We've been asked for a rail-bound shuttle for a multi-level tote store. It runs along an aisle, takes totes from the shelves on either side and carries them to the lift. The buyer runs the store himself and pays for every repair, and a dead shuttle blocks a whole aisle. So his own fitters have to be able to change wear parts with hand tools, tow a dead one out and hoist it by its corners. About 300 a year, mid-priced.

Totes are 600 x 400 mm, long side across the aisle, at least 150 mm tall and 35 kg, with the odd one at 50. They stand one deep on closed sheet shelves, 75 mm above the rail top, 60 mm apart and with 60 mm free behind. Their near faces are 415 mm from the aisle's centre. The track has flat running tops 650 mm apart between centres, and upright guide faces 741 mm apart and 30 mm high. On the right-hand side are two 48 V conductors, 47 and 61 mm above the rail top, with gaps of up to 200 mm at the lift. I need 5 m/s, 2 m/s² both ways, a stop from full speed inside the 10 m zone even on a slippery rail, and a tote aboard within 4 s. Empty, it may be 1,100 mm long, 320 mm high and 85 kg. The hall is dry, 5 to 45 °C. People must be able to stop it by hand from above, and see signal lights from both ends.

We build machines, with our own plate, sheet and turning work. Casting dies and hard moulds won't pay back at this volume, though small simple tooling is fine. Two fitters put each one together.

---

**What the shelf leaves me**

The shelves are closed, so nothing can lift a tote from below. I can use only the 60 mm beside it. Squeezing the sides would rely on grip on a plastic bin, with clamping force that soft walls may not take. I choose two thin arms that run out on both sides of the tote and drop steel fingers behind it. The fingers at the arms' other end push it back out.

Each arm lies between 214 and 247 mm from the bay's centre. That leaves 14 mm to the tote being fetched and 13 mm to its neighbour.

To place a tote at 415 mm, the pushing finger, 313.5 mm from the tip stage's middle, asks for 728.5 mm of travel. One moving stage about as long as the shuttle is wide would run clean out of its guide. So there are two, each moving 370 mm, for 740 mm at the tip. At full stroke a rail still overlaps its liner by 257 mm.

The tote slides from the shelf up a 21° ramp onto a deck at 81 mm. With friction at 0.3 and half the weight on the ramp, 35 kg needs 172 × tan(21° + 16.7°) + 0.3 × 172 = 185 N. A 50 kg tote needs about 265 N.

**Driving two arms as one**

Two arm motors could skew a tote whenever one lags. One motor under the deck turns a 17 mm shaft that serves both arms.

A pinion on a rack fails, because the stage travels 740 mm in all and its rack is only 632 mm long. Instead, a double-sided AT10 belt loop lies under each arm and meshes with the rack from below. Its upper run stretches from x = -248 to 180, so at least 126 mm of rack stays over it at either end of travel. An acetal guide backs the run, since the tooth flanks push it down.

The 1.27 N m motor through 12:1 gives 15.2 N m, or 598 N at the 25.5 mm pulley radius before losses. I rate it at 500 N and limit it to 700 N. If one tip jams, one loop carries all 700 N, and it is rated for 730.

Two opposed AT5 belts on each middle stage double its movement, so the tips get half the force. The ramp thus takes 370 N of the drive for 35 kg and 530 N for 50 kg, before friction. I estimate that greased slides take a quarter of the drive's force at full reach. A separate flat cable would be one more part that bends at every stroke, so the belts' steel cords carry 24 V and CAN to the tips.

The stages slide on aluminium T rails in acetal liners; the rails' anodising isn't in the model yet. A keel 58 mm below each rail runs in a groove of the rack and stops roll. With 0.1 mm of play at rail, liner and keel, that is 0.3/58 = 0.005 rad.

A jam puts 350 N on one finger. In the middle of its overlap with the tote, 63 mm from the pivot, this bends the 10 mm C45 shaft to 350 × 63/98 = 225 MPa. On the very tip, at 95 mm, it would be 339 MPa, over the 305 MPa yield of normalised bar. A thicker shaft needs bigger bushes, which would run into the screws that hold their block, so the bar must be quenched and tempered, for a yield of 430 MPa. The model has yet to specify that.

**Grip and the travel motor**

A motor in line with the axle has one shaft end and reaches one wheel. I lay it across the front compartment, 96 mm above the axle, with a 1:1 belt to a cross shaft that drives both front wheels. Driving the rear axle too would take a second motor, or a belt through the tote bay.

On 160 mm wheels, 5 m/s is 10 rev/s, and 3,000 rpm at the motor through 5:1. Shuttle and tote weigh 110 kg, so 2 m/s² takes 220 N, or 17.6 N m at the axle. The drive gives 15 N m continuously and 45 N m at peak. At the peak, the belt sees 45/0.0357 = 1,260 N and is rated for 1,900.

The price is grip. With half the weight on the driven axle, 2 m/s² needs a coefficient of 0.41. At 0.3 the braking falls to 1.47 m/s², and the stop from 5 m/s takes 25/2.94 = 8.5 m. An encoder on an undriven wheel shows slip, so the controller can ease the ramp.

**A chassis that comes apart**

A welded frame needs a jig, and machining afterwards to line up the axles. I bolt 10 mm 6061 plates together: two side frames, two bulkheads and two cross plates. They are laser-cut, and the router finishes the bearing seats. Dowels place the bulkheads, the second of each pair in a slot so that it doesn't fight the first. A fitter can then replace one bent plate.

With 125 kg gross midway between the axles, each frame's waist sees 613 × 670/4 = 103 N m, about 20 MPa.

All four wheels use one cartridge with two 6205 bearings. If the load rests on two wheels, the outer bearing takes 613 × 38.5/15 = 1,570 N, against a static rating of 7,800 N. The polyurethane tyres are moulded onto turned rims. Four 55 mm guide rollers on flat steel arms follow the upright faces.

Floors, deck and sills are laser-cut and folded. The arm stages and fixed plates are extruded, because a simple die pays back and gives channels and keels that need only finishing cuts. The hoods are vacuum-formed 3 mm ABS, with 1 in 40 draft; folded sheet wouldn't follow their curves. Each fascia is routed from ABS sheet, with LED strips behind acrylic light guides.

**Power and cables**

Two collectors stand 200 mm apart. Their shoes have 50 mm flats, so one is back on the conductor before the other leaves it. A supercapacitor covers shoe bounce and peaks. Looms cross each arm's bay in closed trunking, outside the belt loop.

**Building and mending it**

The arm motor, shaft and cross plates go together first, then side frames and bulkheads with their loops, then belly pan and deck. Arms and fascia units are built on the bench, so two fitters can work in parallel. The running gear follows, and the hoods come last.

The loop pulleys end 8 mm short of the bulkheads, and the 6.9 mm thick loop passes through that gap. The doubling belts are tensioned from the bay with the arm run out. A wheel comes off with six screws. Outside 24 V at the hood's service socket lifts the brake for towing. The 20 mm shackle holes lie under the hoods, which must come off first. For towing that means the front hood, since the socket sits in the rear one.

**Check against the request**

- Size: met, 971 of 1,100 mm long over the rollers and 285 of 320 mm high with fingers up. The rollers span 741 mm, as do the guide faces; the buyer must give the track's tolerance, so that the treads can get some play.
- Mass: 75 kg by estimate against 85; to be weighed.
- Reach: met, with 11.5 mm of tip travel in hand. Shelf gaps: the 13 mm beside an arm must also take stopping error, slide play and crooked totes; to be worked out. The fingers catch a tote 173 to 185 mm above the rail, so 150 mm totes are tall enough.
- 5 m/s: met by the gearing. 2 m/s²: enough torque, grip to be tested.
- 10 m stop: 8.5 m at a grip of 0.3 with even axle loads. On a dead rail, the monitor's 0.2 s adds 1 m. Running rear end first unloads the driven axle, which the travel motor's weight in front partly makes up for; the axle loads are to be worked out, and the stop to be tested.
- Tote aboard in 4 s: 1.3 s out, 0.5 s for the fingers and 1.7 s back at 1 m/s² make 3.5 s; to be tested.
- 35 kg: 370 N plus a quarter lost is 493 of 500 N at steady speed. Accelerating at 1 m/s² on the ramp briefly takes (370 + 70)/0.75 = 587 N of the 700 N limit; to be tested. 50 kg: missed by estimate, since the steady sum gives 530/0.75 = 707 N against the limit of 700. An 18° ramp would need about 650 N, if crossed without accelerating; its bend and its fit between shelf and deck have to be worked out before release, and the model doesn't have it yet. With it, 50 kg is still to be tested. This is the tightest point, and it depends on fresh grease.
- 5 to 45 °C: the liners have 1.5 mm for 1.4 mm of growth, too little for tolerances, so they must be cut shorter; the electronics, and the grease when cold, are to be tested.
- Conductor gaps, stop button (on the rear hood) and lights: provided for. Hand tools: enough for wheels and belts; pressed bearings have to be swapped with their cartridges or rollers, which a trial must show. Towing and hoisting: possible, but only after hoods are taken off. The hoods still need openings for the shackles.
- Tooling: no casting dies or hard moulds for the housings and covers. Price: not costed.

One more weak spot: the end buffers absorb less than the arms carry at full speed. The tip's cover leaves the last home sensor 112 mm before the stop. A run that brakes at 2 m/s² to the very end passes there at √(2 × 2 × 0.112) = 0.67 m/s. If the tips run outward faster than 0.6 m/s at that point, or the motor's encoder gives another place, the controller orders a quick stop. A normal run to the end must therefore brake at 1.6 m/s² or less, which the 1.3 s out allows for. A trial at full speed has to show that they halt within that distance.

design.py (build123d, millimetres) builds the pieces and their assembly, and ends with product, the parts list, where each made piece names the folder of its shop programs. Its other words: bodies: what moves as one, the first standing still; joins: how the copies of a body hold; joints: a tree, each at 0 in the pose drawn; stops: copies that meet at the end of a range; couples: gears, screws, belts and cables; rolls: how it runs on the floor; cables: drawn only; order: each copy with the way it comes from, and how far; show: about six seconds of the product at work; along: threaded on before the wire is fixed; carries: the load of its use; yearly: how many are made in a year; spec: the ratings, loads, sizes and flows of such a product; drives: what moves each axis; tools: tool points with their payload; unit: two parts of one bought reducer or screw. Part 1 of 5:

FILE: design.py
"""Two-way tote shuttle. x runs across the aisle (the arms' way), y along it with the front at -y, z up from the rail top.
Pieces that both ends have are drawn for the rear end, and turned half round for the front."""

import math
from contextlib import contextmanager
from functools import cache
from typing import NamedTuple

from build123d import *

# Cut edges that a hand meets are broken, 0.3 x 45 deg or by tumbling

X, Y, Z = Vector(1, 0, 0), Vector(0, 1, 0), Vector(0, 0, 1)
SIDES = (1, -1)
PITCH = {2: 0.4, 3: 0.5, 4: 0.7, 5: 0.8, 6: 1, 8: 1.25}
CLEAR = {2: 2.4, 3: 3.4, 4: 4.5, 5: 5.5, 6: 6.6, 8: 9}
SINK = 2.24  # ISO 10642 head, in diameters
TIGHT = 0.01  # a k6 journal over its bearing's bore; an N7 seat is twice that under the outer ring

# Wheels and guide rollers
WHEEL_D, RIM_D = 160, 132
AXLE_Y, AXLE_Z, HUB_X = 335, WHEEL_D / 2, 323
RIM_IN, RIM_OUT, WHEEL_WEB, CAP_T, PILOT_D = -13, 17, 8, 8, 12
TYRE_WALL, TREAD_EDGE = 7, 1.5  # a rib on the rim keys the tyre and keeps its wall even
SPOKES, SPOKE_W, WINDOW_R, WINDOW_CORNER, WHEEL_BOLT_R = 6, 10, (23, 49), 3.5, 12
ROLLER_D, ROLLER_W, ROLLER_Z, ROLLER_X, CORE_D = 55, 20, 5, 343, 40
ROLLER_BACK, ROLLER_ARM_Z, ROLLER_ARM_T, ROLLER_ARM_R = 10, 26.5, 8, 16
ROLLER_ARM_SCREWS = (-28, -16)
HOUSING_D, HOUSING_BOLT_R, HOUSING_FLANGE_T = 62, 37, 7
BEARINGS = {"6205": (25, 33.6, 52, 15), "6000": (10, 15.1, 26, 8)}
WHEEL_BEARING_X, STUB_END_X, AXLE_D = 279, 245, 20

# Chassis
FRONT_END, REAR_END = 488, 448
PLATE, FRAME_X, FRAME_Z, FRAME_WAIST, FRAME_BACK = 10, 296, 20, 78, 16
FRAME_TOPS = {REAR_END: [(259, 210), (300, 210), (345, 200), (390, 180)], FRONT_END: [(259, 210), (310, 210), (380, 198), (430, 179)]}
FRAME_END_Z, FRAME_EAR = 156, (216, 90)
HOME_LEAD_HOLE, BAY_LEAD_HOLE, LEAD_HOLE_D = (287, 185), (185, 45), 10  # y and z of the sensor leads' holes in the side frames
LIFT_HOLE, LIFT_HOLE_D = (315, 185), 20  # for a lifting or towing shackle at each corner
FRAME_OUT = FRAME_X + PLATE
BULK_Y, BULK_TOP = 253, 200
BULK_MID, BULK_BACK = BULK_Y + PLATE / 2, BULK_Y + PLATE
BULK_SCREW_Z, BULK_DOWEL_Z = (35, 125, 160), (70, 185)  # the screws' heads stand 5 outside the tyres
DOWEL_SLOT = (2, 5.05)  # run and width: of two dowels that locate a plate, the second stands in a slot that points at the first
CROSS_Y, CROSS_Z, CROSS_SCREW_Z = 198, 17.5, (40, 67)
CROSS_MID, CROSS_OUT = CROSS_Y + PLATE / 2, CROSS_Y + PLATE
BEARER_X, BEARER_H, BEARER_SCREW_Z = (-130, 40), 30, (57, 72)
TRUNKING_X, TRUNKING_H, TRUNKING_WALL = (-275, -218, -165), 18, 1.5  # its sides, and the wall between signals and power
FLOOR_T, FLOOR_R, WALL_BACK, WALL_TOP, WALL_X = 2, 2, 29, 143, 290
FLOOR_SCREWS = [(s * (FRAME_X + PLATE / 2), y) for s in SIDES for y in (290, 385)] + [(s * 100, BULK_MID) for s in SIDES]
BELLY_T, BELLY_X, BELLY_Y, BELLY_SCREW_X = 1.5, 295, 251, (-286, -145, 0, 145, 286)
DECK_Z, DECK_T, DECK_Y, DECK_LIP_Z, DECK_SKIRT_Z, DECK_SKIRT_Y = 81, 1.5, 213, 103, 52, 170
DECK_UNDER = DECK_Z - DECK_T
DECK_SCREWS = [(y, 68) for y in (-110, 40, 110)]
GUIDE_X, GUIDE_T, GUIDE_Z, GUIDE_H, GUIDE_SCREW_X = 302, 8, 83, 20, (-200, 0, 200)
GUIDE_LEAD, GUIDE_EDGE = (40, 1.5), 3  # the lead-in's length and the thickness at its tip; the radius of both long edges
SILL_X, SILL_T, SILL_Y, SILL_Z, SILL_BEND_Z, SILL_TAB_Z = 336, 2, 250, 19, 67, 65
RAMP_Y, RAMP_BEND, SILL_TAB_L, SILL_SLIT = 205, 69, 22, 4
RAMP_CREST = DECK_Z - 0.1  # set with a straightedge on the deck, so that a tote meets no step either way
RAMP_L = (RAMP_CREST - SILL_BEND_Z - 2 * SILL_T * math.sin(math.radians(RAMP_BEND))) / math.cos(math.radians(RAMP_BEND))
SILL_SCREWS = [(s * y, z) for s in SIDES for y, z in ((162, 60), (243, 58), (243, 27))]
MARK_SLOTS, MARK_SLOT = [(s * 9, 40) for s in SIDES], (24, 7)
SILL_EYES, SILL_EYE_D = [(s * 230, 56) for s in SIDES], 10
EYE_D, EYE_L = 8, 46  # M8 x 1 barrel sensors
RAIL_EYES = [(y, 33) for y, _ in MARK_SLOTS]  # they look at the rail between the rollers' track and the conductors
# Tote sensors on the side frames' ears. Each gap beam runs along the bay's edge, 6 above the deck and beyond a tote that lies against the fingers at home
GAP_EYE_Y, GAP_EYE_Z, GAP_BEAM, GAP_EYE_SCREWS = (217, 231), (75, 91), (317, 87), [(227, z) for z in (79, 86)]
SHELF_EYE, SHELF_AIM, SHELF_EYE_SCREW_Z = (313, 240, 85), (35, 10), (67, 74)  # aimed inward and up, at the stored tote's face

# Made timing pulleys
PULLEY_HUB, PULLEY_FLANGE, PULLEY_LAND = 12, 2, 1.6

# Travel drive: HTD 8M belt, 1:1. The peak of 45 N m is 1260 N in a belt for 1900. A bearing unit beside the pulley takes 790 N of that pull,
# and the nearer wheel bearing no more than 530; the pulley gives 0.05
TRAVEL_TEETH, TRAVEL_PITCH, TRAVEL_CENTRES, TRAVEL_BELT_W, TRAVEL_RATIO = 28, 8, 96, 30, 5
TRAVEL_R = TRAVEL_TEETH * TRAVEL_PITCH / math.tau
TRAVEL_TIP_R, TRAVEL_FACE, TRAVEL_PULLEY_X, TRAVEL_HUB_R = 34.95, 33, 175, 19
MOTOR_Z, BRACKET_X, BRACKET_Y, BRACKET_RISE = AXLE_Z + TRAVEL_CENTRES, 150, 393, 58
BRACKET_SCREW_Z, BRACKET_FOOT_Y, BRACKET_LEAD_HOLE = (55, 110, 160), (295, 360), (276, 190, 12)
CROSS_SHAFT_L, SLEEVE_D, SLEEVE_L, SLEEVE_X = 486, 42, 56, 216
SLEEVE_SLIT, SLEEVE_BOLT_R, SLEEVE_SEAT, SLEEVE_BOLT_Z = 2, 15, 6, (7, 21, 35, 49)  # two screws clamp each shaft end; their heads' height over the slit's middle
AXLE_BEARING_TILT = 45  # its bolts stand clear of the bracket's jaw and of the reducer
AXLE_KEY = (6, 22, 3.5)  # DIN 6885: width, length, depth in the shaft
AXLE_KEY_X = (-229, 177, 229)
STUB_KEY_X = 259

# Arm drive: a right-angle reducer on the common shaft, and a double-sided AT10 loop under each arm.
# When one tip jams, its loop takes the whole peak of 700 N: its seven teeth in mesh bear 730, and its slack strand keeps 50 N
LOOP_TEETH, IDLER_TEETH, LOOP_PITCH, LOOP_LENGTH, LOOP_W, LOOP_FACE = 16, 12, 10, 1110, 20, 21
LOOP_R, IDLER_R = (teeth * LOOP_PITCH / math.tau for teeth in (LOOP_TEETH, IDLER_TEETH))
LOOP_TIP_R, IDLER_TIP_R, LOOP_TOOTH, LOOP_WEB = 24.5, 18.2, (2.5, 7.3, 5), (0.83, 1.1)
SHAFT_D, SHAFT_PLAY, SHAFT_X, SHAFT_Z, ARM_RATIO = 17, 0.01, 235, (CROSS_Z + DECK_UNDER) / 2, 12
SHAFT_KEY = (5, 22, 3)  # DIN 6885
SHAFT_HOLE = 22
LOOP_GUIDE_X, LOOP_GUIDE_L, LOOP_GUIDE_Z, LOOP_GUIDE_SCREWS = -30, 370, (76, 87.3, 91.5), [(k * 130, 81.5) for k in (-1, 0, 1)]
IDLER_X, IDLER_Z = 180, LOOP_GUIDE_Z[1] + 0.2 + LOOP_TOOTH[0] + LOOP_WEB[0] - IDLER_R
IDLER_FOOT, IDLER_SLOT = (22, 8), (-3, 9)  # the axle's foot; how far the far idler slides to tension and to free the loop
JACK_Y = BULK_Y - IDLER_FOOT[1] / 2

# Telescopic arms. y in their pieces is measured from the middle stage's centre plane
ARM_Y, STROKE, ARM_OUT = 232.5, 370, -16
LOOP_Y = ARM_Y - LOOP_FACE / 2
SHAFT_L = 2 * (LOOP_Y + LOOP_FACE)  # its pulleys end 8 short of the bulkheads, so that the loops can be changed
GAP = 14.5  # from the centre plane to the fixed plate and to the tip plate
FIXED_X, FIXED_T, FIXED_Z = 330, 6, (97, 205)
FIXED_SCREWS = [(s * x, z) for s in SIDES for x, z in ((225, 190), (275, 190), (275, 150))]  # clear of the controls and the travel motor
FIXED_DOWELS = [(s * 200, 194) for s in SIDES]
TIP_X, TIP_T, TIP_Z, LIP_T, NOTCH_X, NOTCH_Z = 322, 4, (105, 230), 3, 312, 173
RAIL_Z, RAIL_L, RAIL_SCREW_X = 160, 624, [75 * k for k in range(-4, 5)]
RAIL_NECK, RAIL_HEAD, RAIL_LEAD = (6.5, 4), (10.5, 7), (5, 1)  # height and half width; the lead-in at each end
# Rails and keels run in a PTFE grease for plastics, which is renewed on their bare ends with the arm run out
SLIDE_PLAY = 0.1  # a side, between the machined faces of rail, liner and channel
MID_X, MID_HALF, MID_WEB, MID_FOOT, MID_Z, MID_HEAD_Z = 316, 12.5, 4, 5, 101, (148, 172)
# The second guide, against roll: a keel on the fixed plate and one on the tip plate run in grooves of the rack, 58 under the rails.
# A stage rolls 0.005 rad at most; the web then keeps 0.8 from the clamps, and the tip's cover 0.3 to 1.7 from its sensors
KEEL_Y, KEEL_Z, KEEL_ROOT_Z, KEEL_BEVEL = (8, 11), 99.5, (105, 106.8), 0.5
WING_HALF, WING_Z, GROOVE_Z, GROOVE_LEAD, FOOT_PLAY = 13.5, (96, 104), 98.5, (5, 0.8), 0.02  # the rack's upper part; the lead-in at the grooves' ends
CHANNEL_Y, CHANNEL_HALF, MOUTH_HALF = (2, 10), 9.2, 5
LINER_L = 2 * MID_X - 1.5  # acetal grows 1.4 more than its channel from 20 to 45 degrees
END_CAP_T, END_CAP_SCREW_Z = 3, (127, 148)
RACK_W, RACK_TIP_Z, RACK_DEPTH, RACK_SCREW_X = 15, 92.5, 2.5, (-225, -75, 75, 225)
RACK_DOWEL = (5, 10, 4)  # at the rack's middle, it takes the drive's force: its diameter, and its length in the stage and in the rack
RACK_SLOT_RUN, RACK_SEAT_W, RACK_SEAT_Z = 1.2, 6, MID_Z - 3  # the rack's screws stand in slots, so that the acetal can grow
RACK_TEETH, RACK_TOOTH = 63, (2.2, 1.05)  # half widths at root and tip, with room for the loop's teeth to fan out over the idlers
# Two opposed open AT5 belts double each stroke. Their steel cords take 24 V (the lower) and CAN (the upper) to the tip
BELT_LEVELS = ((1, 118), (-1, 136))  # each doubling belt: the end that its pulley is at, and its height
BELT_PITCH, BELT_W, BELT_T, BELT_TOOTH, BELT_TAIL = 5, 8, 1.5, (1.2, 3.4, 2.4), 15
RETURN_X, RETURN_TEETH, RETURN_TIP_R, RETURN_H, RETURN_WINDOW = 296, 15, 11.3, 12, (30, 13)
CLAMP_X, CLAMP, CLAMP_GROOVE, CLAMP_GAP = 235, (30, 6.5, 20), (8.2, 1.4), (11.6, 3.4, 2.8)
CLAMP_SCREWS = [(s * 10, t * 7) for s in SIDES for t in SIDES]
BELT_TEETH = round((2 * (RETURN_X + CLAMP_X + BELT_TAIL) + CLAMP[0]) / BELT_PITCH + RETURN_TEETH / 2)  # both runs, the wrap, both clamps full, and two tails
BELT_STRIP, CORD_D, CORD_Z = 11, 1.2, 2  # each tail is stripped so far, and its cords twisted into two poles
TERMINAL = (14, (-1, 4), 10)  # the insulated terminal on each tail: length, reach below and above the belt's back, and width
SEAT_T, SEAT_H = 3, 22
LEAD_X, LEAD_BORE, LEAD_GROOVE, LEAD_TOP = 262, 12, (5, 2.5), 190  # where a belt's lead passes the fixed plate, and its groove in the tip plate
SLIDER_LOCK_X, SLIDER_PIN_X, SLIDER_RUN, SLIDER_LUG_X, SLIDER_LUG_H = 278, 292, 3, (302, 312), 12
BUFFER_D, BUFFER_T, BUFFER_BORE = 14, 4, 4.6
BUFFER_X = STROKE - CLAMP_X + (CLAMP[0] + BUFFER_D) / 2
HOME_AT, HOME_GAP = (313, 185), 1  # both sensors see the tip's steel cover only when it is home
PIVOT_Y, PIVOT_Z = -1.5, 190
FINGER_X, FINGER_T, FINGER_W, FINGER_L, FINGER_HUB_R = 313.5, 8, 12, 95, 12
FINGER_FACE = PIVOT_Y + GAP + TIP_T
BLOCK_X, BLOCK_L, BLOCK_Z, BLOCK_SCREWS = 267, 40, (176, 225), [(298, 192), (298, 213)]
BLOCK_ARM, MOTOR_PLATE_T, MOTOR_PLATE_SCREWS = (29, 10), 2, [(s * 4, 30) for s in SIDES]  # the arm that carries the gear motor's plate
COVER_X, COVER_T, COVER_Z, COVER_FLANGE, COVER_SCREW = 315, 1, (173.5, 226.5), 22, (290, 216)
BLOCK_BACK = MID_HALF - COVER_T
GEARMOTOR_X = BLOCK_X - BLOCK_ARM[0] - MOTOR_PLATE_T
GEARMOTOR_D, GEARMOTOR_L, GEARMOTOR_PILOT, GEARMOTOR_SCREWS = 22, 66, 12, [(s * 6.4, s * 6.4) for s in SIDES]
COUPLING_X, COUPLING_D, COUPLING_L, COUPLING_GRIP = GEARMOTOR_X + 4.5, 16, 20, 7
COUPLING_BORES = ((4, 1.5), (6, 2.5))  # for the gear motor and the pivot shaft: diameter, and the flat's distance from the axis
FINGER_EYES, FINGER_EYE_GAP = [(-9, 17.5), (-9.5, -11)], 1  # the up and down sensors, from the pivot
# Each finger's shaft runs in two flanged bushes, 32 apart, and a circlip takes the tote's pull
PIVOT_D, PIVOT_FLANGE_D, PIVOT_PILOT, PIVOT_BOLT_R, PIVOT_PLAY = 10, 22, (6, 5), 7.5, 0.1
BUSH_D, BUSH_L, BUSH_FLANGE = 13, 8.5, (16, 1.5)

# Hoods
HOOD_WALL, HOOD_HEM, HOOD_BAY, HOOD_EDGE = 3, 35, 247, 5
LEAN = 1 / 40  # draft of the hoods' walls
# One row a section: y; then x and z of crown edge, its foot, shoulder, valley, fender crease and fender edge
FRONT_ROWS = [
    (HOOD_BAY + HOOD_EDGE, 170, 257, 186, 250, 250, 250, 284, 222, 327, 220, 338, 209),
    (285, 166, 256, 182, 249, 249, 249, 283, 222, 325, 218, 338, 207),
    (317, 162, 254, 177, 247, 248, 246, 281, 221, 322, 215, 338, 204),
    (348, 158, 249, 172, 241, 246, 240, 278, 218, 317, 211, 338, 200),
    (379, 153, 240, 166, 232, 244, 231, 274, 213, 310, 206, 338, 195),
    (408, 147, 227, 159, 220, 241, 219, 267, 205, 299, 199, 336, 188),
    (435, 141, 211, 152, 205, 237, 204, 259, 194, 286, 190, 333, 180),
    (460, 133, 189, 144, 186, 230, 185, 250, 180, 271, 178, 329, 171),
    (FRONT_END - HOOD_EDGE, 125, 161, 136, 161, 222, 161, 240, 161, 256, 161, 324, 160),
]
REAR_ROWS = [
    (HOOD_BAY + HOOD_EDGE, 176, 257, 189, 252, 256, 251, 286, 223, 327, 220, 338, 209),
    (283, 173, 256, 186, 251, 254, 249, 284, 222, 325, 217, 338, 206),
    (313, 169, 252, 182, 247, 251, 245, 281, 219, 320, 213, 338, 202),
    (342, 164, 244, 177, 239, 248, 237, 277, 214, 313, 207, 338, 196),
    (370, 157, 231, 169, 226, 244, 225, 270, 206, 303, 200, 336, 188),
    (396, 149, 213, 161, 209, 238, 208, 261, 195, 289, 190, 333, 180),
    (420, 140, 190, 151, 187, 231, 186, 251, 180, 273, 178, 329, 171),
    (REAR_END - HOOD_EDGE, 130, 161, 141, 161, 222, 161, 240, 161, 256, 161, 324, 160),
]
ROWS = {FRONT_END: FRONT_ROWS, REAR_END: REAR_ROWS}
BLENDS = (0.3, 0.4, 0.25, 0.5, 0.2, 20)  # how far each crease is rounded: a share of the shorter side, the last in mm
ARCH_R, FLARE_R, FLARE_SLOPE, SKIRT_Z = 84, 103, {FRONT_END: 0.75, REAR_END: 0.5}, 116
POST_L = {54: 35, 138: 33, 174: 32}  # the hood posts' lengths, by height
FLARE_X, FLARE_Z = FRAME_OUT + POST_L[54] + HOOD_WALL + 0.2, 54
HOOD_SCREWS = {REAR_END: [(266, 138), (AXLE_Y, 174), (406, 138)], FRONT_END: [(266, 138), (AXLE_Y, 174), (411, 138), (425, 54)]}  # clear of the arch's edge
SPOT_D, SPOT_DEPTH = 8.5, 0.6
RIM_X, RIM_Z, RIM_R, BAY_OPEN_X, BAY_OPEN_Z, BAY_OPEN_R = 315, 144, 8, 333, 207, 4.5
PAD, PAD_Y, PAD_Z, PAD_SLOPE, SWITCH_PITCH, SWITCH_HOLE = (176, 46), 309, 260, 0.5, 46.5, 22.3  # IEC 60947-5-1 panel holes
VENT_PITCH, VENT_W, VENT_DOT, VENT_Y, VENT_MARGIN, VENT_ARMS = 17, 1.5, 2.5, (280, 462), 20, (5, 4, 2.8, 0)

# Fascias. The rear one is the front one again
FASCIA_X, FASCIA_Z, FASCIA_T, FASCIA_BACK, FASCIA_R = 314, (18, 143), 10, 4, 7
FIELD_DEPTH, PANEL_DEPTH, PANEL, PANEL_Z, PANEL_R = 1.5, 2.5, (408, 82), 80.5, 6.5
BEVEL_RUN = 4  # the edges of pads and centre panel slope 1 in 4
CHEEK = [(330, 127), (250, 102), (250, 52), (330, 27)]
CHIN = [(-262, 8), (-238, 32), (238, 32), (262, 8)]
LIGHT_W, LIGHT_T, LIGHT_PLAY, LIGHT_X, LIGHT_Z = 4, 3, 0.3, 306, 134.5
STRIP, STRIP_GROOVE = (2.4, 1.8), (3, 2)  # width and depth of the LED strip that runs behind each light guide, and of its groove
SIDE_LIGHT = [(308, 116), (308, 103), (287.5, 97), (287.5, 56), (308, 50), (308, 23)]
DOT_PITCH, DOT_X, DOT_SIZES = 8, 198, (4.5, 4, 3.5, 3, 2.5, 2, 1.5, 1)
DIFFUSER, DIFFUSER_X, DIFFUSER_POCKET = (108, 84, 3), 151, 4.5
FASCIA_POSTS = [(s * 226, z) for s in SIDES for z in (54, 120)]
STRIP_LEADS = [((-60, LIGHT_Z), (40, LIGHT_Z)), *(((s * 287.5, 76), (s * 215, 76)) for s in SIDES)]  # each strip's lead hole and its socket
WHITE_LEDS = [(s * x, z) for s in SIDES for x in (130, 158, 186) for z in (62, 99)]

# Boards: length, height and mounting holes
BOARD_T = 1.6
LIGHT_BOARD, LIGHT_BOARD_Z, LIGHT_BOARD_HOLES = (586, 98), 92, [(x, y) for x in (-262, -160, 0, 160, 262) for y in (-38, 26)]
IO_BOARD, IO_BOARD_AT, IO_BOARD_HOLES = (152, 64), (170, 144), [(x, t * 14) for x in (-71, 0, 71) for t in SIDES]
IO_PORTS, IO_PORT_PITCH, IO_PORT_Z, PLUG_DEPTH, LIGHT_PORT = 8, 16, 24, 6, (160, 134)
FINGER_PORTS, BELT_PORT = {"motor": (58, -12), "down": (58, 0), "up": (58, 12)}, (4.5, 14)
FINGER_BOARD, FINGER_BOARD_Z, FINGER_BOARD_HOLES = (130, 40), 201, [(s * 48, t * 15.5) for s in SIDES for t in SIDES]

# Bought electrics
DIN_X, DIN_Z, DIN_SCREW_X = (-246, 92), 110, (-240, 86)  # TS 35 x 7.5 rail
DEVICE_H, DEVICE_Y = 90, BULK_BACK + 7.5
DEVICES = {"Breaker": (62, 36, 72), "Contactor": (25, 36, 84), "Bus block": (-12, 36, 70), "Converter": (-51, 40, 100),
           "Safety relay": (-95, 45, 104), "Controller": (-155, 72, 76), "Radio": (-213, 40, 88)}  # x, width, depth
DUCT_X, FRONT_DUCT_X, DUCT_Z, DUCT, DUCT_SCREW_X = (-204, 92), -76, 186, (25, 25), (-160, 60)
CAPACITOR_AT, CAPACITOR_SCREWS = (-45, 0), [(s * 45, t * 118) for s in SIDES for t in SIDES]
BELLY_UNITS = {"Arm servo drive": ((110, -10), (70, 130, 40)), "Blocking diode": ((268, 48), (36, 56, 25)), "Rail monitor": ((185, 10), (36, 56, 25)),
               "Store contactor": ((-156, 105), (38, 60, 50)), "Discharge resistor": ((-170, -40), (60, 165, 30))}  # place and size
FLOOR_UNITS = {"Travel servo drive": ((-5, -417), (210, 64, 48)), "Brake resistor": ((45, -310), (165, 60, 30)), "Brake relay": ((-224, -405), (56, 36, 25))}
UNITS, SOCKET_H = {**BELLY_UNITS, **FLOOR_UNITS}, 6
SOCKETS = {"Arm servo drive": [((-35, 40, 15.5), -X, 16), ((4, 65, 31), Y, 14), ((-26, 65, 31), Y, 12), *(((x, -65, 7.5), -Y, 10) for x in (-22.5, -7.5, 7.5, 22.5))],
           "Travel servo drive": [((-50, 32, 13), Y, 18), ((-87, 32, 9), Y, 16), ((75, 32, 13), Y, 16), *(((x, -10, 48), Z, d) for x, d in ((15, 18), (-60, 12), (-90, 12)))],
           "Brake relay": [((x, 0, 25), Z, 12) for x in (10, -10)]}
RANGER_X, RANGER_BACK, RANGER_SCREWS = 170, 75, [(s * 10, 12) for s in SIDES]
LOAD_EYE_AT, LOAD_EYE_SCREWS = (BEARER_X[1] - 11, -80), [(-80 + s * 11, 62) for s in SIDES]
# Two collectors in line, so that one is on the conductor rail while the other crosses a gap of up to 200, as at the lift
COLLECTOR_Y, COLLECTOR_SCREW_Y, COLLECTOR_HOLE = 100, (75, 125), (100, 40, 16)
SHOE_Z, SHOE_T = (47, 61), 4  # for shrouded conductors at 14 pitch; they fill z = 40 to 68, over the rollers' arms and under the totes' way
ENCODER_SCREW, GROMMET_T = (234, AXLE_Z), 1.2


class Bore(NamedTuple):
    """A hole: its mouth, the way in, and "drill", "ream" or "tap". head is a countersink (diameter,) or a counterbore (diameter, depth)."""
    at: tuple
    way: Vector
    d: float
    depth: float
    kind: str = "drill"
    blind: bool = False
    head: tuple = ()
    fine: float = 0

    @property
    def pitch(self):
        return self.fine or PITCH[self.d]

    @property
    def drill(self):
        return round({"tap": lambda: self.d - self.pitch, "ream": lambda: self.d - 0.2}.get(self.kind, lambda: self.d)() + 0.001, 1)

    @property
    def drill_depth(self):
        return self.depth + (2 * self.pitch if self.blind and self.kind == "tap" else 0)


class Flanged(NamedTuple):
    """A self-aligning ball bearing unit with two bolts, which lie along its x; z = 0 is its mounting face."""
    bore: float
    housing: tuple  # diameter, depth, and the flange's thickness
    ears: tuple  # the flange's corners
    spacing: float
    screw: int
    ring: tuple  # the inner ring's diameter, its end, and its set screw's height

    @property
    def bolts(self):
        return [(s * self.spacing / 2, 0) for s in SIDES]


SHAFT_BEARING = Flanged(SHAFT_D, (46, 13.5, 7), ((13, 18.9), (35.5, 5)), 56, 6, (25, 20.5, 17))  # KFL003
AXLE_BEARING = Flanged(AXLE_D, (55, 16, 8), ((15, 22.9), (45, 6)), 71, 8, (30, 23.5, 20))  # KFL004


def passing(size, at, way, depth, sunk=False):
    return Bore(at, way, CLEAR[size], depth, head=(round(SINK * size, 2),) if sunk else ())


def tapped(size, at, way, depth, blind=True, fine=0):
    return Bore(at, way, size, depth, "tap", blind, fine=fine)


def seat(at, way):
    """A place whose z points along way, and whose x points up if it can."""
    way = Vector(way)
    return Location(Plane(at, x_dir=X if abs(way.Z) > 0.9 else Z, z_dir=way))


def turned(profile):
    """The solid of a profile of (r, z) about z."""
    return Solid.revolve(Face(Wire.make_polygon([(r, 0, z) for r, z in profile])), 360, Axis.Z)


def drill(bores):
    """Takes the bores out of the part that is being built."""
    tools = []
    for b in bores:
        r, core = b.d / 2, b.drill / 2
        mouth = [(r, 0)] if not b.head else [(b.head[0] / 2, 0), (r, b.head[0] / 2 - r)] if len(b.head) == 1 else [(b.head[0] / 2, 0), (b.head[0] / 2, b.head[1]), (r, b.head[1])]
        point = [(core, b.depth), (core, b.drill_depth)] * (b.drill_depth > b.depth) + [(0, b.drill_depth + 0.6 * core * b.blind)]
        tools.append(seat(b.at, b.way) * turned([(0, 0), *mouth, (r, b.depth), *point]))
    add(tools, mode=Mode.SUBTRACT)


def box(x, y, z, mode=Mode.ADD):
    """A block between two values on each axis."""
    with Locations((min(x), min(y), min(z))):
        Box(*(abs(b - a) for a, b in (x, y, z)), align=Align.MIN, mode=mode)


def rod(at, way, d, length, mode=Mode.ADD):
    with Locations(seat(at, way)):
        Cylinder(d / 2, length, align=(Align.CENTER, Align.CENTER, Align.MIN), mode=mode)


def rounded(points, radius):
    """A face through points, with one radius for all corners or one for each."""
    face = Face(Wire.make_polygon(points))
    for p, r in zip(points, radius if isinstance(radius, (list, tuple)) else [radius] * len(points)):
        if r:
            face = face.fillet_2d(r, [face.vertices().sort_by_distance(Vector(p))[0]])
    return face if face.normal_at().Z > 0 else -face


def both_sides(half):
    """A polygon's points, from those of its half at positive first coordinate."""
    return [*half, *((-u, v) for u, v in half[::-1])]


def bent_strip(start, heading, runs, t):
    """The section of a folded sheet. Its right-hand face starts at start; runs are lengths, and (angle, inside radius) for bends to the left."""
    at, way, right, left = Vector(start), X.rotate(Axis.Z, heading), [], []
    for run in runs:
        side = Z.cross(way)
        if isinstance(run, tuple):
            centre = at + side * (run[1] + t)
            for edges, r in ((right, run[1] + t), (left, run[1])):
                edges.append(Edge.make_three_point_arc(*(centre - side.rotate(Axis.Z, run[0] * k / 2) * r for k in range(3))))
            at, way = right[-1] @ 1, way.rotate(Axis.Z, run[0])
        else:
            right.append(Edge.make_line(at, at + way * run))
            left.append(Edge.make_line(at + side * t, at + side * t + way * run))
            at += way * run
    face = Face(Wire([*right, *left, *(Edge.make_line(right[k] @ -k, left[k] @ -k) for k in (0, -1))]))
    return face if face.normal_at().Z > 0 else -face


def across(y):
    """The plane at y whose own x and y are the product's x and z. It looks toward -y."""
    return Plane.XZ.offset(-y)


def ring_of(count, r, z=0, first=0):
    return [(r * math.cos(a), r * math.sin(a), z) for a in (math.radians(first) + k * math.tau / count for k in range(count))]


def slot(centres, width):
    with BuildSketch() as outline:
        SlotCenterToCenter(centres, width)
    return outline.face()


def cut_keyway(r, z, key):
    """A DIN 6885 keyseat on the +x side of a shaft along z."""
    extrude(Plane((r - key[2], 0, z), x_dir=Z, z_dir=X) * slot(key[1] - key[0], key[0]), r, mode=Mode.SUBTRACT)


def hub_keyway(r, key):
    """How far from the axis a hub's keyway reaches."""
    return r - key[2] + key[0] + 0.3


def belt_runs(wheels):
    """A belt round wheels (x, y, pitch radius) that stand counter-clockwise.
    For each straight run: the wheel that it leaves, the one that it reaches, its outward direction, its length, and the angle then wrapped."""
    pairs = list(zip(wheels, [*wheels[1:], wheels[0]]))
    spans = [math.dist(a[:2], b[:2]) for a, b in pairs]
    outward = [math.atan2(b[1] - a[1], b[0] - a[0]) - math.acos((a[2] - b[2]) / span) for (a, b), span in zip(pairs, spans)]
    return [(a, b, way, math.sqrt(span ** 2 - (a[2] - b[2]) ** 2), (after - way) % math.tau)
            for (a, b), span, way, after in zip(pairs, spans, outward, [*outward[1:], outward[0]])]


def belt_length(wheels):
    return sum(run + wrap * b[2] for _, b, _, run, wrap in belt_runs(wheels))


def loop_wheels():
    """Near idler, far idler and pulley in (x, z). The far idler stands where the loop is taut."""
    wheels = [(IDLER_X, IDLER_Z, IDLER_R), (-IDLER_X, IDLER_Z, IDLER_R), (SHAFT_X, SHAFT_Z, LOOP_R)]
    for _ in range(4):
        wheels[1] = (wheels[1][0] - (LOOP_LENGTH - belt_length(wheels)) / 2, IDLER_Z, IDLER_R)
    return wheels


LOOP_WHEELS = loop_wheels()
FAR_IDLER_X = LOOP_WHEELS[1][0]


# ---------------------------------------------------------------- hoods and fascias

def hood_section(rows, k, wall, floor, turn=0):
    """The hood's outline at row k, wall inside its skin; turn (-1 to 1) rolls it over the edge radius into an end face."""
    def corners(row):
        return [Vector(0, row[0], row[2]), *(Vector(x, row[0], z) for x, z in zip(row[1::2], row[2::2])), Vector(row[11] + (row[12] - floor) * LEAN, row[0], floor)]

    def rolled(normal):
        way = Y * math.copysign(1, turn)
        angle, part = math.radians(normal.get_angle(way)), abs(turn)
        return (normal * math.sin((1 - part) * angle) + way * math.sin(part * angle)) / math.sin(angle)

    def drafted(p):
        return p + Y * (p.Z - HOOD_HEM) * LEAN * (1 - 2 * k / (len(rows) - 1))

    def flip(p):
        return Vector(-p.X, p.Y, p.Z)

    here, before, after = (corners(rows[i]) for i in (k, max(k - 1, 0), min(k + 1, len(rows) - 1)))
    runs = [b - a for a, b in zip(here, here[1:])]
    radius, blends = HOOD_EDGE - wall, []
    for i, blend in enumerate(BLENDS, 1):
        drift = (after[i] - before[i]) / (after[i].Y - before[i].Y)
        n1, n2 = (Vector(-r.Z, 0, r.X).normalized() for r in runs[i - 1:i + 1])
        in1, in2 = (n * HOOD_EDGE * math.hypot(1, n.dot(drift)) for n in (n1, n2))
        out1, out2 = (rolled((n - Y * n.dot(drift)).normalized()) for n in (n1, n2))
        back = min(blend, 0.6 * runs[i - 1].length) if blend > 1 else blend * min(runs[i - 1].length, runs[i].length)
        blends.append([drafted(p) for p in (
            here[i] - runs[i - 1].normalized() * back - in1 + out1 * radius,
            here[i] - (in1 + in2) / (1 + n1.dot(n2)) + (out1 + out2) * radius / (1 + out1.dot(out2)),
            here[i] + runs[i].normalized() * (blend if blend > 1 else back) - in2 + out2 * radius)])
    foot = here[-1] - in2 + out2 * radius
    foot = drafted(Vector(foot.X, foot.Y, floor))
    blends = [[flip(p) for p in b[::-1]] for b in blends[::-1]] + blends
    ends = [flip(foot), *(p for b in blends for p in (b[0], b[2])), foot]
    lines = [Edge.make_line(a, b) for a, b in zip(ends[::2], ends[1::2])]
    return Wire([*(e for line, b in zip(lines, blends) for e in (line, Edge.make_bezier(*b))), lines[-1], Edge.make_line(foot, flip(foot))])


def hood_loft(rows, wall, floor):
    last, steps = len(rows) - 1, (0, 0.25, 0.5, 0.75, 1)
    back = [hood_section(rows, 0, wall, floor, -t) for t in steps[::-1]]
    skin = [hood_section(rows, k, wall, floor) for k in range(len(rows))]
    nose = [hood_section(rows, last, wall, floor, t) for t in steps]
    faces = [f for wires in (back, skin, nose) for f in Shell.make_loft(wires).faces()]
    return Solid(Shell([*faces, Face(back[0]), Face(nose[-1])])).fix()


def flare_x(z):
    return FLARE_X - (z - FLARE_Z) * LEAN


def flare(end, wall, floor):
    """The flat band round the wheel arch on the +x side, with sloping edges."""
    with BuildPart() as band:
        for depth in (0, 19):
            grow, spread = (slope * depth - wall * (math.hypot(1, slope) - slope) for slope in (1, FLARE_SLOPE[end]))
            with BuildSketch(Plane((flare_x(0) - wall - depth, 0, 0), x_dir=Y, z_dir=(1, 0, LEAN))):
                with Locations((AXLE_Y, AXLE_Z - 100)):
                    SlotCenterToCenter(200, 2 * (FLARE_R + spread), rotation=90)
                with Locations((HOOD_BAY + 13 - grow, floor + 2)):
                    Rectangle(end - HOOD_BAY - 48 + 2 * grow, 155 + FLARE_R, align=Align.MIN, mode=Mode.INTERSECT)
        loft()
        split(bisect_by=Plane((0, HOOD_BAY + HOOD_EDGE + 1, HOOD_HEM), z_dir=(0, 1, -LEAN)))
    return band.part


def switch_pad(wall):
    with BuildPart() as pad:
        for depth in (24, 0):
            grow = depth * PAD_SLOPE - 0.6 * wall
            with BuildSketch(Plane.XY.offset(PAD_Z - wall - depth)), Locations((0, PAD_Y)):
                RectangleRounded(PAD[0] + 2 * grow, PAD[1] + 2 * grow, 14 + grow)
        loft()
        fillet(pad.faces().sort_by(Axis.Z)[-1].edges(), HOOD_EDGE - wall)
    return pad.part


@cache
def hood_solid(end, wall):
    """A hood as one solid; with wall, the room inside it, which is the forming tool's shape."""
    floor = FRAME_Z - 2 * wall
    with BuildPart() as skin:
        add(hood_loft(ROWS[end], wall, floor))
        band = flare(end, wall, floor)
        add([band, band.mirror(Plane.YZ)])
        if end == REAR_END:
            add(switch_pad(wall))
    return skin.part


def crown(y):
    """Half width, height and slope of the front hood's centre panel at y."""
    a, b = next(pair for pair in zip(FRONT_ROWS, FRONT_ROWS[1:]) if pair[1][0] >= y)
    part = (y - a[0]) / (b[0] - a[0])
    return a[1] + (b[1] - a[1]) * part, a[2] + (b[2] - a[2]) * part, (a[2] - b[2]) / (b[0] - a[0])


def vents():
    """Each vent: x, y, the slope there, and the tips of its two strokes. Rows of upright and slanted crosses fade to dots at the sides."""
    found, y, row = [], VENT_Y[1], 0
    while y > VENT_Y[0]:
        half, _, slope = crown(y)
        slope = round(slope * 4) / 4
        squash = 1 / math.hypot(1, slope)
        for k in range(-10, 11):
            x = (k + row % 2 / 2) * VENT_PITCH
            if abs(x) < half - VENT_MARGIN:
                arm = VENT_ARMS[int((abs(x) / (half - VENT_MARGIN)) ** 1.5 * len(VENT_ARMS))]
                tips = tuple((round(u, 1), round(v * squash, 1)) for u, v, _ in ring_of(4, arm, first=45 * (row % 2))[:2] if arm)
                found.append((x, round(y, 1), slope, tips))
        y, row = y - VENT_PITCH / 2 * squash, row + 1
    return found


@cache
def vent_tool(tips):
    with BuildPart() as tool:
        with BuildSketch():
            for tip in tips:
                SlotCenterPoint((0, 0), tip, VENT_W)
            if not tips:
                Circle(VENT_DOT / 2)
        extrude(amount=15, both=True)
    return tool.part


@cache
def hood_cuts():
    """The three trim outlines: wheel arch (y, z), fascia opening and bay opening (x, z)."""
    with BuildSketch() as arch:
        with Locations((AXLE_Y, AXLE_Z)):
            Circle(ARCH_R)
        with Locations((AXLE_Y, SKIRT_Z)):
            Rectangle(110, 130, align=Align.MAX)
    return arch.face(), *(rounded([(-x, 0), (x, 0), (x, z), (-x, z)], (0, 0, r, r)) for x, z, r in ((RIM_X, RIM_Z, RIM_R), (BAY_OPEN_X, BAY_OPEN_Z, BAY_OPEN_R)))


def hood_bores(end):
    return [Bore((s * (flare_x(z) + 1), y, z), X * -s, CLEAR[4], 6, head=(SPOT_D, 1 + SPOT_DEPTH)) for s in SIDES for y, z in HOOD_SCREWS[end]]


def hood(end):
    arch, rim, bay = hood_cuts()
    with BuildPart() as shell:
        add(hood_solid(end, 0))
        add(hood_solid(end, HOOD_WALL), mode=Mode.SUBTRACT)
        split(bisect_by=Plane.XY.offset(HOOD_HEM))
        extrude(Plane.YZ * arch, 400, both=True, mode=Mode.SUBTRACT)
        extrude(across(end) * rim, 10, both=True, mode=Mode.SUBTRACT)
        extrude(across(HOOD_BAY) * bay, 11, both=True, mode=Mode.SUBTRACT)
        drill(hood_bores(end))
    return shell.part


def make_front_hood():
    with BuildPart() as part:
        add(hood(FRONT_END))
        add([Pos(x, y, crown(y)[1]) * vent_tool(tips) for x, y, _, tips in vents()], mode=Mode.SUBTRACT, clean=False)
    return part.part


def make_rear_hood():
    with BuildPart() as part:
        add(hood(REAR_END))
        drill([Bore((k * SWITCH_PITCH, PAD_Y, PAD_Z + 1), -Z, SWITCH_HOLE, 6) for k in (-1, 0, 1)])
    return part.part


def side_light_path():
    with BuildLine() as path:
        FilletPolyline(*SIDE_LIGHT, radius=4.5)
    return path.wire()


def light_outlines(play=0):
    """The top light guide and the one on the +x side, in (x, z)."""
    r = (LIGHT_W - play) / 2
    top = Edge.make_line((-LIGHT_X, LIGHT_Z), (LIGHT_X, LIGHT_Z))
    faces = [Face(path.offset_2d(r)) for path in (Wire(top), side_light_path())]
    return [f if f.normal_at().Z > 0 else -f for f in faces]


def fascia_outlines():
    """In (x, z): the fascia, its three raised pads, its centre panel and the pockets for the diffusers."""
    plate = rounded(both_sides([(FASCIA_X, z) for z in FASCIA_Z]), (0, FASCIA_R, FASCIA_R, 0))
    pads = [rounded([(s * x, z) for x, z in CHEEK], (0, 8, 8, 0)) for s in SIDES] + [rounded(CHIN, (0, 8, 8, 0))]
    panel = rounded(both_sides([(PANEL[0] / 2, PANEL_Z + t * PANEL[1] / 2) for t in (-1, 1)]), PANEL_R)
    return plate, pads, panel, [Pos(s * DIFFUSER_X, PANEL_Z) * diffuser_outline(0.4) for s in SIDES]


def diffuser_outline(play=0):
    return rounded(both_sides([((DIFFUSER[0] + play) / 2, t * (DIFFUSER[1] + play) / 2) for t in (-1, 1)]), 6.5)


FASCIA_DOTS = [Bore((s * (DOT_X - col * DOT_PITCH / 2), -PANEL_DEPTH, PANEL_Z + (row + (col + 1) % 2 / 2) * DOT_PITCH), -Y, DOT_SIZES[col // 3], FASCIA_T - PANEL_DEPTH - DIFFUSER_POCKET)
               for s in SIDES for col in range(3 * len(DOT_SIZES)) for row in range(col % 2 - 5, 5)]
FASCIA_FEEDS = [Bore((x, -FASCIA_T, z), Y, 2.5, FASCIA_T - LIGHT_T - STRIP_GROOVE[1]) for (x, z), _ in STRIP_LEADS]
INSERT_HOLE = (5, 6.5)


def bevelled(outline, y, rise, way):
    """The solid from an outline in (x, z) at y to rise above it; its sides slope inward (way -1) or outward (1)."""
    foot = outline.outer_wire()
    top = foot.offset_2d(way * rise * BEVEL_RUN, Kind.INTERSECTION)
    return Solid.make_loft([across(y) * foot, across(y + rise) * top], ruled=True)


def make_fascia():
    """y = 0 is the face of its raised pads."""
    plate, pads, panel, pockets = fascia_outlines()
    grooves = [(*light_outlines(), LIGHT_T), (*light_outlines(LIGHT_W - STRIP_GROOVE[0]), LIGHT_T + STRIP_GROOVE[1])]
    with BuildPart() as part:
        extrude(across(-FIELD_DEPTH) * plate, FASCIA_T - FIELD_DEPTH)
        add([bevelled(pad, -FIELD_DEPTH, FIELD_DEPTH, -1) for pad in pads])
        extrude(across(0) * plate, FASCIA_T, mode=Mode.INTERSECT)
        add(bevelled(panel, -PANEL_DEPTH, PANEL_DEPTH - FIELD_DEPTH, 1), mode=Mode.SUBTRACT)
        for top, side, depth in grooves:
            extrude(across(0) * top, FIELD_DEPTH + depth, mode=Mode.SUBTRACT)
            with BuildSketch(across(0)):
                add(side)
                mirror(about=Plane.YZ)
            extrude(amount=depth, mode=Mode.SUBTRACT)
        with BuildSketch(across(-FASCIA_T)):
            add(pockets)
        extrude(amount=-DIFFUSER_POCKET, mode=Mode.SUBTRACT)
        for x, z in FASCIA_POSTS:
            rod((x, -FASCIA_T, z), Y, *INSERT_HOLE, Mode.SUBTRACT)
        drill(FASCIA_DOTS + FASCIA_FEEDS)
    return part.part


def flat_piece(outline, thickness):
    with BuildPart() as part:
        extrude(outline, thickness, dir=Z)
    return part.part


def make_top_light_guide():
    return flat_piece(light_outlines(LIGHT_PLAY)[0], LIGHT_T)


def make_side_light_guide():
    return flat_piece(light_outlines(LIGHT_PLAY)[1], LIGHT_T)


def make_diffuser():
    return flat_piece(diffuser_outline(), DIFFUSER[2])


def board(size, holes, windows=()):
    with BuildPart() as part:
        with BuildSketch():
            RectangleRounded(*size, 2)
            for d, points in ((3.2, holes), (POST_WINDOW, windows)):
                for point in points:
                    with Locations(point):
                        Circle(d / 2, mode=Mode.SUBTRACT)
        extrude(amount=BOARD_T)
    return part.part


POST_WINDOW, LIGHT_BOARD_WINDOWS = 10, [(x, z - LIGHT_BOARD_Z) for x, z in FASCIA_POSTS]


def make_light_board():
    return board(LIGHT_BOARD, LIGHT_BOARD_HOLES, LIGHT_BOARD_WINDOWS)


def make_io_board():
    return board(IO_BOARD, IO_BOARD_HOLES)


def make_finger_board():
    return board(FINGER_BOARD, FINGER_BOARD_HOLES)


# ---------------------------------------------------------------- chassis

BY_END = ((1, REAR_END), (-1, FRONT_END))
HOUSING_BOLTS = ring_of(4, HOUSING_BOLT_R, first=45)

FRAME_BORES = [
    *(tapped(6, (0, t * AXLE_Y + u, AXLE_Z + v), X, PLATE, False) for t in SIDES for u, v, _ in HOUSING_BOLTS),
    *(passing(5, (0, t * BULK_MID, z), X, PLATE) for t in SIDES for z in BULK_SCREW_Z),
    *(Bore((0, t * BULK_MID, BULK_DOWEL_Z[0]), X, 5, PLATE, "ream") for t in SIDES),
    *(passing(5, (0, t * CROSS_MID, z), X, PLATE) for t in SIDES for z in CROSS_SCREW_Z),
    *(passing(5, (0, t * (end - ROLLER_BACK + y), ROLLER_ARM_Z + ROLLER_ARM_T / 2), X, PLATE) for t, end in BY_END for y in ROLLER_ARM_SCREWS),
    *(tapped(4, (0, t * y, z), X, PLATE, False) for t, end in BY_END for y, z in HOOD_SCREWS[end]),
    *(tapped(4, (0, y, z), X, PLATE, False) for y, z in SILL_SCREWS + DECK_SCREWS),
    *(tapped(EYE_D, (0, y, z), X, PLATE, False, fine=1) for y, z in RAIL_EYES),
    *(tapped(3, (0, t * y, z), X, PLATE, False) for t in SIDES for y, z in GAP_EYE_SCREWS + [(SHELF_EYE[1], z) for z in SHELF_EYE_SCREW_Z]),
    *(passing(4, (0, t * JACK_Y, IDLER_Z), X, PLATE) for t in SIDES),
    *(Bore((0, t * y, z), X, LEAD_HOLE_D, PLATE) for t in SIDES for y, z in (HOME_LEAD_HOLE, BAY_LEAD_HOLE)),
    *(tapped(5, (PLATE / 2, t * y, FRAME_Z), Z, 12) for t in SIDES for y in (*(y for x, y in FLOOR_SCREWS if x > FRAME_X), *COLLECTOR_SCREW_Y)),
]


def frame_outline(spare=0):
    """In (y, z). It follows the hoods and the racks within 8, which keeps fingers from the belts. spare is left in the two seats for the bearing housings."""
    rear, front = ([(t * y, z) for y, z in ((end - FRAME_BACK, FRAME_Z), (end - FRAME_BACK, FRAME_END_Z), *FRAME_TOPS[end][::-1], (BULK_Y, BULK_TOP),
                                            (BULK_Y, FRAME_EAR[1]), FRAME_EAR, (FRAME_EAR[0], FRAME_WAIST))] for t, end in BY_END)
    radii = (2, 5, 50, 50, 50, 3, 3, 3, 2, 1)
    with BuildSketch() as outline:
        add(rounded(rear + front[::-1], radii + radii[::-1]))
        with Locations(*((t * AXLE_Y, AXLE_Z) for t in SIDES)):
            Circle(HOUSING_D / 2 - spare, mode=Mode.SUBTRACT)
        with Locations(*((t * COLLECTOR_HOLE[0], COLLECTOR_HOLE[1]) for t in SIDES)):
            Circle(COLLECTOR_HOLE[2] / 2, mode=Mode.SUBTRACT)
        with Locations(*((t * LIFT_HOLE[0], LIFT_HOLE[1]) for t in SIDES)):
            Circle(LIFT_HOLE_D / 2, mode=Mode.SUBTRACT)
    return outline.face()


def frame_slots():
    """In (y, z), for each bulkhead's upper dowel."""
    return [Pos(t * BULK_MID, BULK_DOWEL_Z[1]) * Rot(0, 0, 90) * slot(*DOWEL_SLOT) for t in SIDES]


def make_side_frame():
    slots = frame_slots()
    with BuildPart() as part:
        extrude(Plane.YZ * frame_outline(), PLATE, dir=X)
        for opening in slots:
            extrude(Plane.YZ * opening, PLATE, dir=X, mode=Mode.SUBTRACT)
        drill(FRAME_BORES)
    return part.part


def cross_outline(z0, z1, turn):
    """A plate between the side frames in (x, z), with a notch for the trunking. turn is -1 if it stands turned round."""
    left, right, top = TRUNKING_X[0], TRUNKING_X[2], FRAME_Z + TRUNKING_H
    points = [(-FRAME_X, z0), (left, z0), (left, top), (right, top), (right, z0), (FRAME_X, z0), (FRAME_X, z1), (-FRAME_X, z1)]
    return rounded([(turn * x, z) for x, z in points], 1)


LEAD_HOLES, LEAD_BUSH_D = [(-s * LEAD_X, z) for s, z in BELT_LEVELS], LEAD_BORE + 2
LEAD_BUSH_CLEAR = LEAD_BUSH_D + 1  # each bush holds in the bulkhead, and stands free in the fixed plate


def bulkhead_outline(turn):
    """With the slot of the far idler's axle."""
    with BuildSketch() as outline:
        add(cross_outline(FRAME_Z, BULK_TOP, turn))
        with Locations((turn * (FAR_IDLER_X + sum(IDLER_SLOT) / 2), IDLER_Z)):
            SlotCenterToCenter(IDLER_SLOT[1] - IDLER_SLOT[0], 8.4, mode=Mode.SUBTRACT)
    return outline.face()


def bulkhead_bores(turn):
    return [*(tapped(5, (s * FRAME_X, PLATE / 2, z), X * -s, 12) for s in SIDES for z in BULK_SCREW_Z),
            *(Bore((s * FRAME_X, PLATE / 2, z), X * -s, 5, 11, "ream", True) for s in SIDES for z in BULK_DOWEL_Z),
            *(tapped(5, (x, PLATE / 2, FRAME_Z), Z, 12) for x, y in FLOOR_SCREWS if y == BULK_MID),
            *(passing(4, (x, PLATE, z), -Y, PLATE, True) for x, z in FIXED_SCREWS),
            Bore((FIXED_DOWELS[0][0], PLATE, FIXED_DOWELS[0][1]), -Y, 5.02, PLATE, "ream"),
            *(passing(5, (turn * (LOOP_GUIDE_X + x), PLATE, z), -Y, PLATE) for x, z in LOOP_GUIDE_SCREWS),
            *(tapped(3, (IO_BOARD_AT[0] + x, PLATE, IO_BOARD_AT[1] + z), -Y, PLATE, False) for x, z in IO_BOARD_HOLES),
            *(tapped(4, (x, PLATE, DUCT_Z), -Y, PLATE, False) for x in DUCTS[turn][1]),
            *(Bore((x, PLATE, z), -Y, LEAD_BUSH_D, PLATE) for x, z in LEAD_HOLES),
            Bore((turn * IDLER_X, PLATE, IDLER_Z), -Y, 8.1, PLATE)]


DUCTS = {1: (DUCT_X[0], DUCT_SCREW_X), -1: (FRONT_DUCT_X, (-DUCT_SCREW_X[1], DUCT_SCREW_X[1]))}
REAR_BULK_BORES = [*bulkhead_bores(1), *(tapped(5, (x, PLATE, DIN_Z), -Y, PLATE, False) for x in DIN_SCREW_X), tapped(4, (ENCODER_SCREW[0], PLATE, ENCODER_SCREW[1]), -Y, PLATE, False)]
FRONT_BULK_BORES = [*bulkhead_bores(-1), *(passing(6, (-BRACKET_X - PLATE / 2, 0, z), Y, PLATE, True) for z in BRACKET_SCREW_Z)]


def bulkhead_slot():
    """In (x, z), for the fixed plate's second dowel."""
    return Pos(FIXED_DOWELS[1]) * slot(*DOWEL_SLOT)


def bulkhead(turn, bores):
    outline, opening = bulkhead_outline(turn), bulkhead_slot()
    with BuildPart() as part:
        extrude(across(0) * outline, PLATE, dir=Y)
        extrude(across(0) * opening, PLATE, dir=Y, mode=Mode.SUBTRACT)
        drill(bores)
    return part.part


def make_rear_bulkhead():
    return bulkhead(1, REAR_BULK_BORES)


def make_front_bulkhead():
    return bulkhead(-1, FRONT_BULK_BORES)


def arm_reducer_bolts():
    return [(u, v) for u, v, _ in ring_of(4, ARM_SERVO.bolts / 2, first=45)]


def cross_plate_bores(turn):
    """The rear plate carries the arm reducer, and the front one the shaft's bearing unit."""
    mount = ([passing(ARM_SERVO.screw, (SHAFT_X + u, PLATE, SHAFT_Z + v), -Y, PLATE) for u, v in arm_reducer_bolts()] if turn > 0 else
             [tapped(6, (u - SHAFT_X, PLATE, SHAFT_Z + v), -Y, PLATE, False) for u, v in SHAFT_BEARING.bolts])
    return [*(tapped(5, (s * FRAME_X, PLATE / 2, z), X * -s, 12) for s in SIDES for z in CROSS_SCREW_Z),
            *(tapped(5, (x, PLATE / 2, CROSS_Z), Z, 10) for x in BELLY_SCREW_X),
            *(passing(5, (turn * x, PLATE, z), -Y, PLATE) for x in BEARER_X for z in BEARER_SCREW_Z), *mount]


def shaft_hole(turn):
    return Bore((turn * SHAFT_X, PLATE, SHAFT_Z), -Y, ARM_SERVO.pilot + 0.1 if turn > 0 else SHAFT_HOLE, PLATE)


def cross_plate(turn):
    with BuildPart() as part:
        extrude(across(0) * cross_outline(CROSS_Z, DECK_UNDER, turn), PLATE, dir=Y)
        drill([shaft_hole(turn), *cross_plate_bores(turn)])
    return part.part


def make_rear_cross_plate():
    return cross_plate(1)


def make_front_cross_plate():
    return cross_plate(-1)


BEARER_BORES = [*(tapped(5, (0, t * CROSS_Y, z), Y * -t, 12) for t in SIDES for z in BEARER_SCREW_Z), *(tapped(3, (-PLATE / 2, y, z), X, PLATE, False) for y, z in LOAD_EYE_SCREWS)]


def make_deck_bearer():
    with BuildPart() as part:
        box((-PLATE / 2, PLATE / 2), (-CROSS_Y, CROSS_Y), (DECK_UNDER - BEARER_H, DECK_UNDER))
        drill(BEARER_BORES)
    return part.part


def foot_screws(at, size):
    """Where the four screws under a bought unit stand."""
    return [(at[0] + s * (size[0] / 2 - 8), at[1] + t * (size[1] / 2 - 8)) for s in SIDES for t in SIDES]


FLOOR_UNIT_SCREWS = [at for unit in FLOOR_UNITS.values() for at in foot_screws(*unit)]


def floor_holes(end):
    """(x, y, diameter) in the floor, and (x, z, diameter) in its end wall."""
    ranger = end - RANGER_BACK
    flat = [*((x, y, CLEAR[5]) for x, y in FLOOR_SCREWS), *((RANGER_X + x, ranger + y, CLEAR[3]) for x, y in RANGER_SCREWS), (RANGER_X, ranger - 10, 10)]
    if end == FRONT_END:
        flat += [*((-BRACKET_X - PLATE / 2, y, CLEAR[5]) for y in BRACKET_FOOT_Y), *((-x, -y, CLEAR[4]) for x, y in FLOOR_UNIT_SCREWS)]
    return flat, [*((x, z, CLEAR[4]) for x, z in FASCIA_POSTS), *((x, LIGHT_BOARD_Z + z, 4.2) for x, z in LIGHT_BOARD_HOLES)]


def floor(end):
    wall, under = end - WALL_BACK, FRAME_Z - FLOOR_T
    bend = wall - FLOOR_T - FLOOR_R
    flat, upright = floor_holes(end)
    with BuildPart() as part:
        box((-FRAME_OUT, FRAME_OUT), (BULK_Y, bend - 4), (under, FRAME_Z))
        extrude(Plane.YZ * bent_strip((bend - 4, under), 0, [4, (90, FLOOR_R), WALL_TOP - FRAME_Z - FLOOR_R], FLOOR_T), WALL_X, both=True)
        drill([*(Bore((x, y, under), Z, d, FLOOR_T) for x, y, d in flat), *(Bore((x, wall, z), -Y, d, FLOOR_T) for x, z, d in upright)])
    return part.part


def make_rear_floor():
    return floor(REAR_END)


def make_front_floor():
    return floor(FRONT_END)


BELLY_SCREWS = [(x, t * CROSS_MID) for t in SIDES for x in BELLY_SCREW_X]
BELLY_UNIT_SCREWS = [*((CAPACITOR_AT[0] + x, CAPACITOR_AT[1] + y) for x, y in CAPACITOR_SCREWS), *(at for unit in BELLY_UNITS.values() for at in foot_screws(*unit))]


def belly_outline():
    with BuildSketch() as outline:
        RectangleRounded(2 * BELLY_X, 2 * BELLY_Y, 5)
        for size, points in ((5, BELLY_SCREWS), (4, BELLY_UNIT_SCREWS)):
            with Locations(*points):
                Circle(CLEAR[size] / 2, mode=Mode.SUBTRACT)
        with Locations((SHAFT_X - ARM_SERVO.reducer - ARM_SERVO.motor / 2, ARM_MOTOR_Y)), GridLocations(18, 0, 6, 1):
            SlotOverall(44, 6, 90, mode=Mode.SUBTRACT)  # air for the arm motor
    return outline.face()


def make_belly_pan():
    return flat_piece(belly_outline(), BELLY_T)


DECK_FLAT = (FRAME_OUT - DECK_T, DECK_Y - DECK_T)  # where the bends begin
DECK_LIP_X = DECK_FLAT[0] - 2
DECK_SKIRT_HOLES = [*((y, z, CLEAR[4]) for y, z in DECK_SCREWS), *((y, z, 10) for y, z in SILL_SCREWS if abs(y) < DECK_SKIRT_Y)]
GUIDE_SCREWS = [(x, GUIDE_Z + GUIDE_H / 2 + 1) for x in GUIDE_SCREW_X]
LOAD_EYE_D = 8


def make_deck():
    lip = bent_strip((DECK_FLAT[1], DECK_UNDER), 0, [(90, DECK_T), DECK_LIP_Z - DECK_Z - DECK_T], DECK_T)
    skirt = bent_strip((-DECK_FLAT[0], DECK_Z), 180, [(90, DECK_T), DECK_UNDER - DECK_T - DECK_SKIRT_Z], DECK_T)
    with BuildPart() as part:
        box((-DECK_FLAT[0], 0), (0, DECK_FLAT[1]), (DECK_UNDER, DECK_Z))
        extrude(Plane.YZ * lip, DECK_LIP_X, dir=-X)
        extrude(across(0) * skirt, DECK_SKIRT_Y, dir=Y)
        mirror(about=Plane.YZ)
        mirror(about=Plane.XZ)
        drill([*(Bore((s * FRAME_OUT, y, z), X * s, d, DECK_T) for s in SIDES for y, z, d in DECK_SKIRT_HOLES),
               *(passing(3, (x, t * DECK_Y, z), Y * t, DECK_T) for t in SIDES for x, z in GUIDE_SCREWS), Bore((*LOAD_EYE_AT, DECK_Z), -Z, LOAD_EYE_D, DECK_T)])
    return part.part


GUIDE_BORES = [tapped(3, (x, 0, z), -Y, GUIDE_T, False) for x, z in GUIDE_SCREWS]


def guide_outline():
    return rounded(both_sides([(GUIDE_X - GUIDE_LEAD[0], -GUIDE_T), (GUIDE_X, -GUIDE_LEAD[1]), (GUIDE_X, 0)]), 0)


def make_tote_guide():
    with BuildPart() as part:
        box((-GUIDE_X, GUIDE_X), (-GUIDE_T, 0), (GUIDE_Z, GUIDE_Z + GUIDE_H))
        fillet(part.edges().filter_by(Axis.X).group_by(Axis.Y)[0], GUIDE_EDGE)
        extrude(Plane.XY.offset(GUIDE_Z) * guide_outline(), GUIDE_H, mode=Mode.INTERSECT)
        drill(GUIDE_BORES)
    return part.part


SILL_HOLES = [*((y, z, CLEAR[4]) for y, z in SILL_SCREWS), *((y, z, SILL_EYE_D) for y, z in SILL_EYES)]
SILL_SLIT_Z = 59


def make_sill():
    """x = 0 is the inner face of its web."""
    ramp = bent_strip((SILL_T, SILL_SLIT_Z), 90, [SILL_BEND_Z - SILL_SLIT_Z, (RAMP_BEND, SILL_T), RAMP_L], SILL_T)
    tab = bent_strip((SILL_T, SILL_SLIT_Z), 90, [SILL_TAB_Z - SILL_SLIT_Z, (90, SILL_T), SILL_TAB_L], SILL_T)
    with BuildPart() as part:
        box((0, SILL_T), (0, SILL_Y), (SILL_Z, SILL_SLIT_Z))
        extrude(across(0) * ramp, RAMP_Y, dir=Y)
        extrude(across(SILL_Y) * tab, SILL_Y - RAMP_Y - SILL_SLIT, dir=-Y)
        mirror(about=Plane.XZ)
        with BuildSketch(Plane.YZ), Locations(*MARK_SLOTS):
            RectangleRounded(*MARK_SLOT[::-1], 1)
        extrude(amount=SILL_T, mode=Mode.SUBTRACT)
        drill([Bore((0, y, z), X, d, SILL_T) for y, z, d in SILL_HOLES])
    return part.part


# ---------------------------------------------------------------- wheels, rollers and travel drive
# Profiles are (r, z). A sliding fit's play comes off the shaft.

def revolved(profile, bores=()):
    with BuildPart() as part:
        with BuildSketch(Plane.XZ):
            add(rounded(profile, 0))
        revolve(axis=Axis.Z)
        if bores:
            drill(bores)
    return part.part
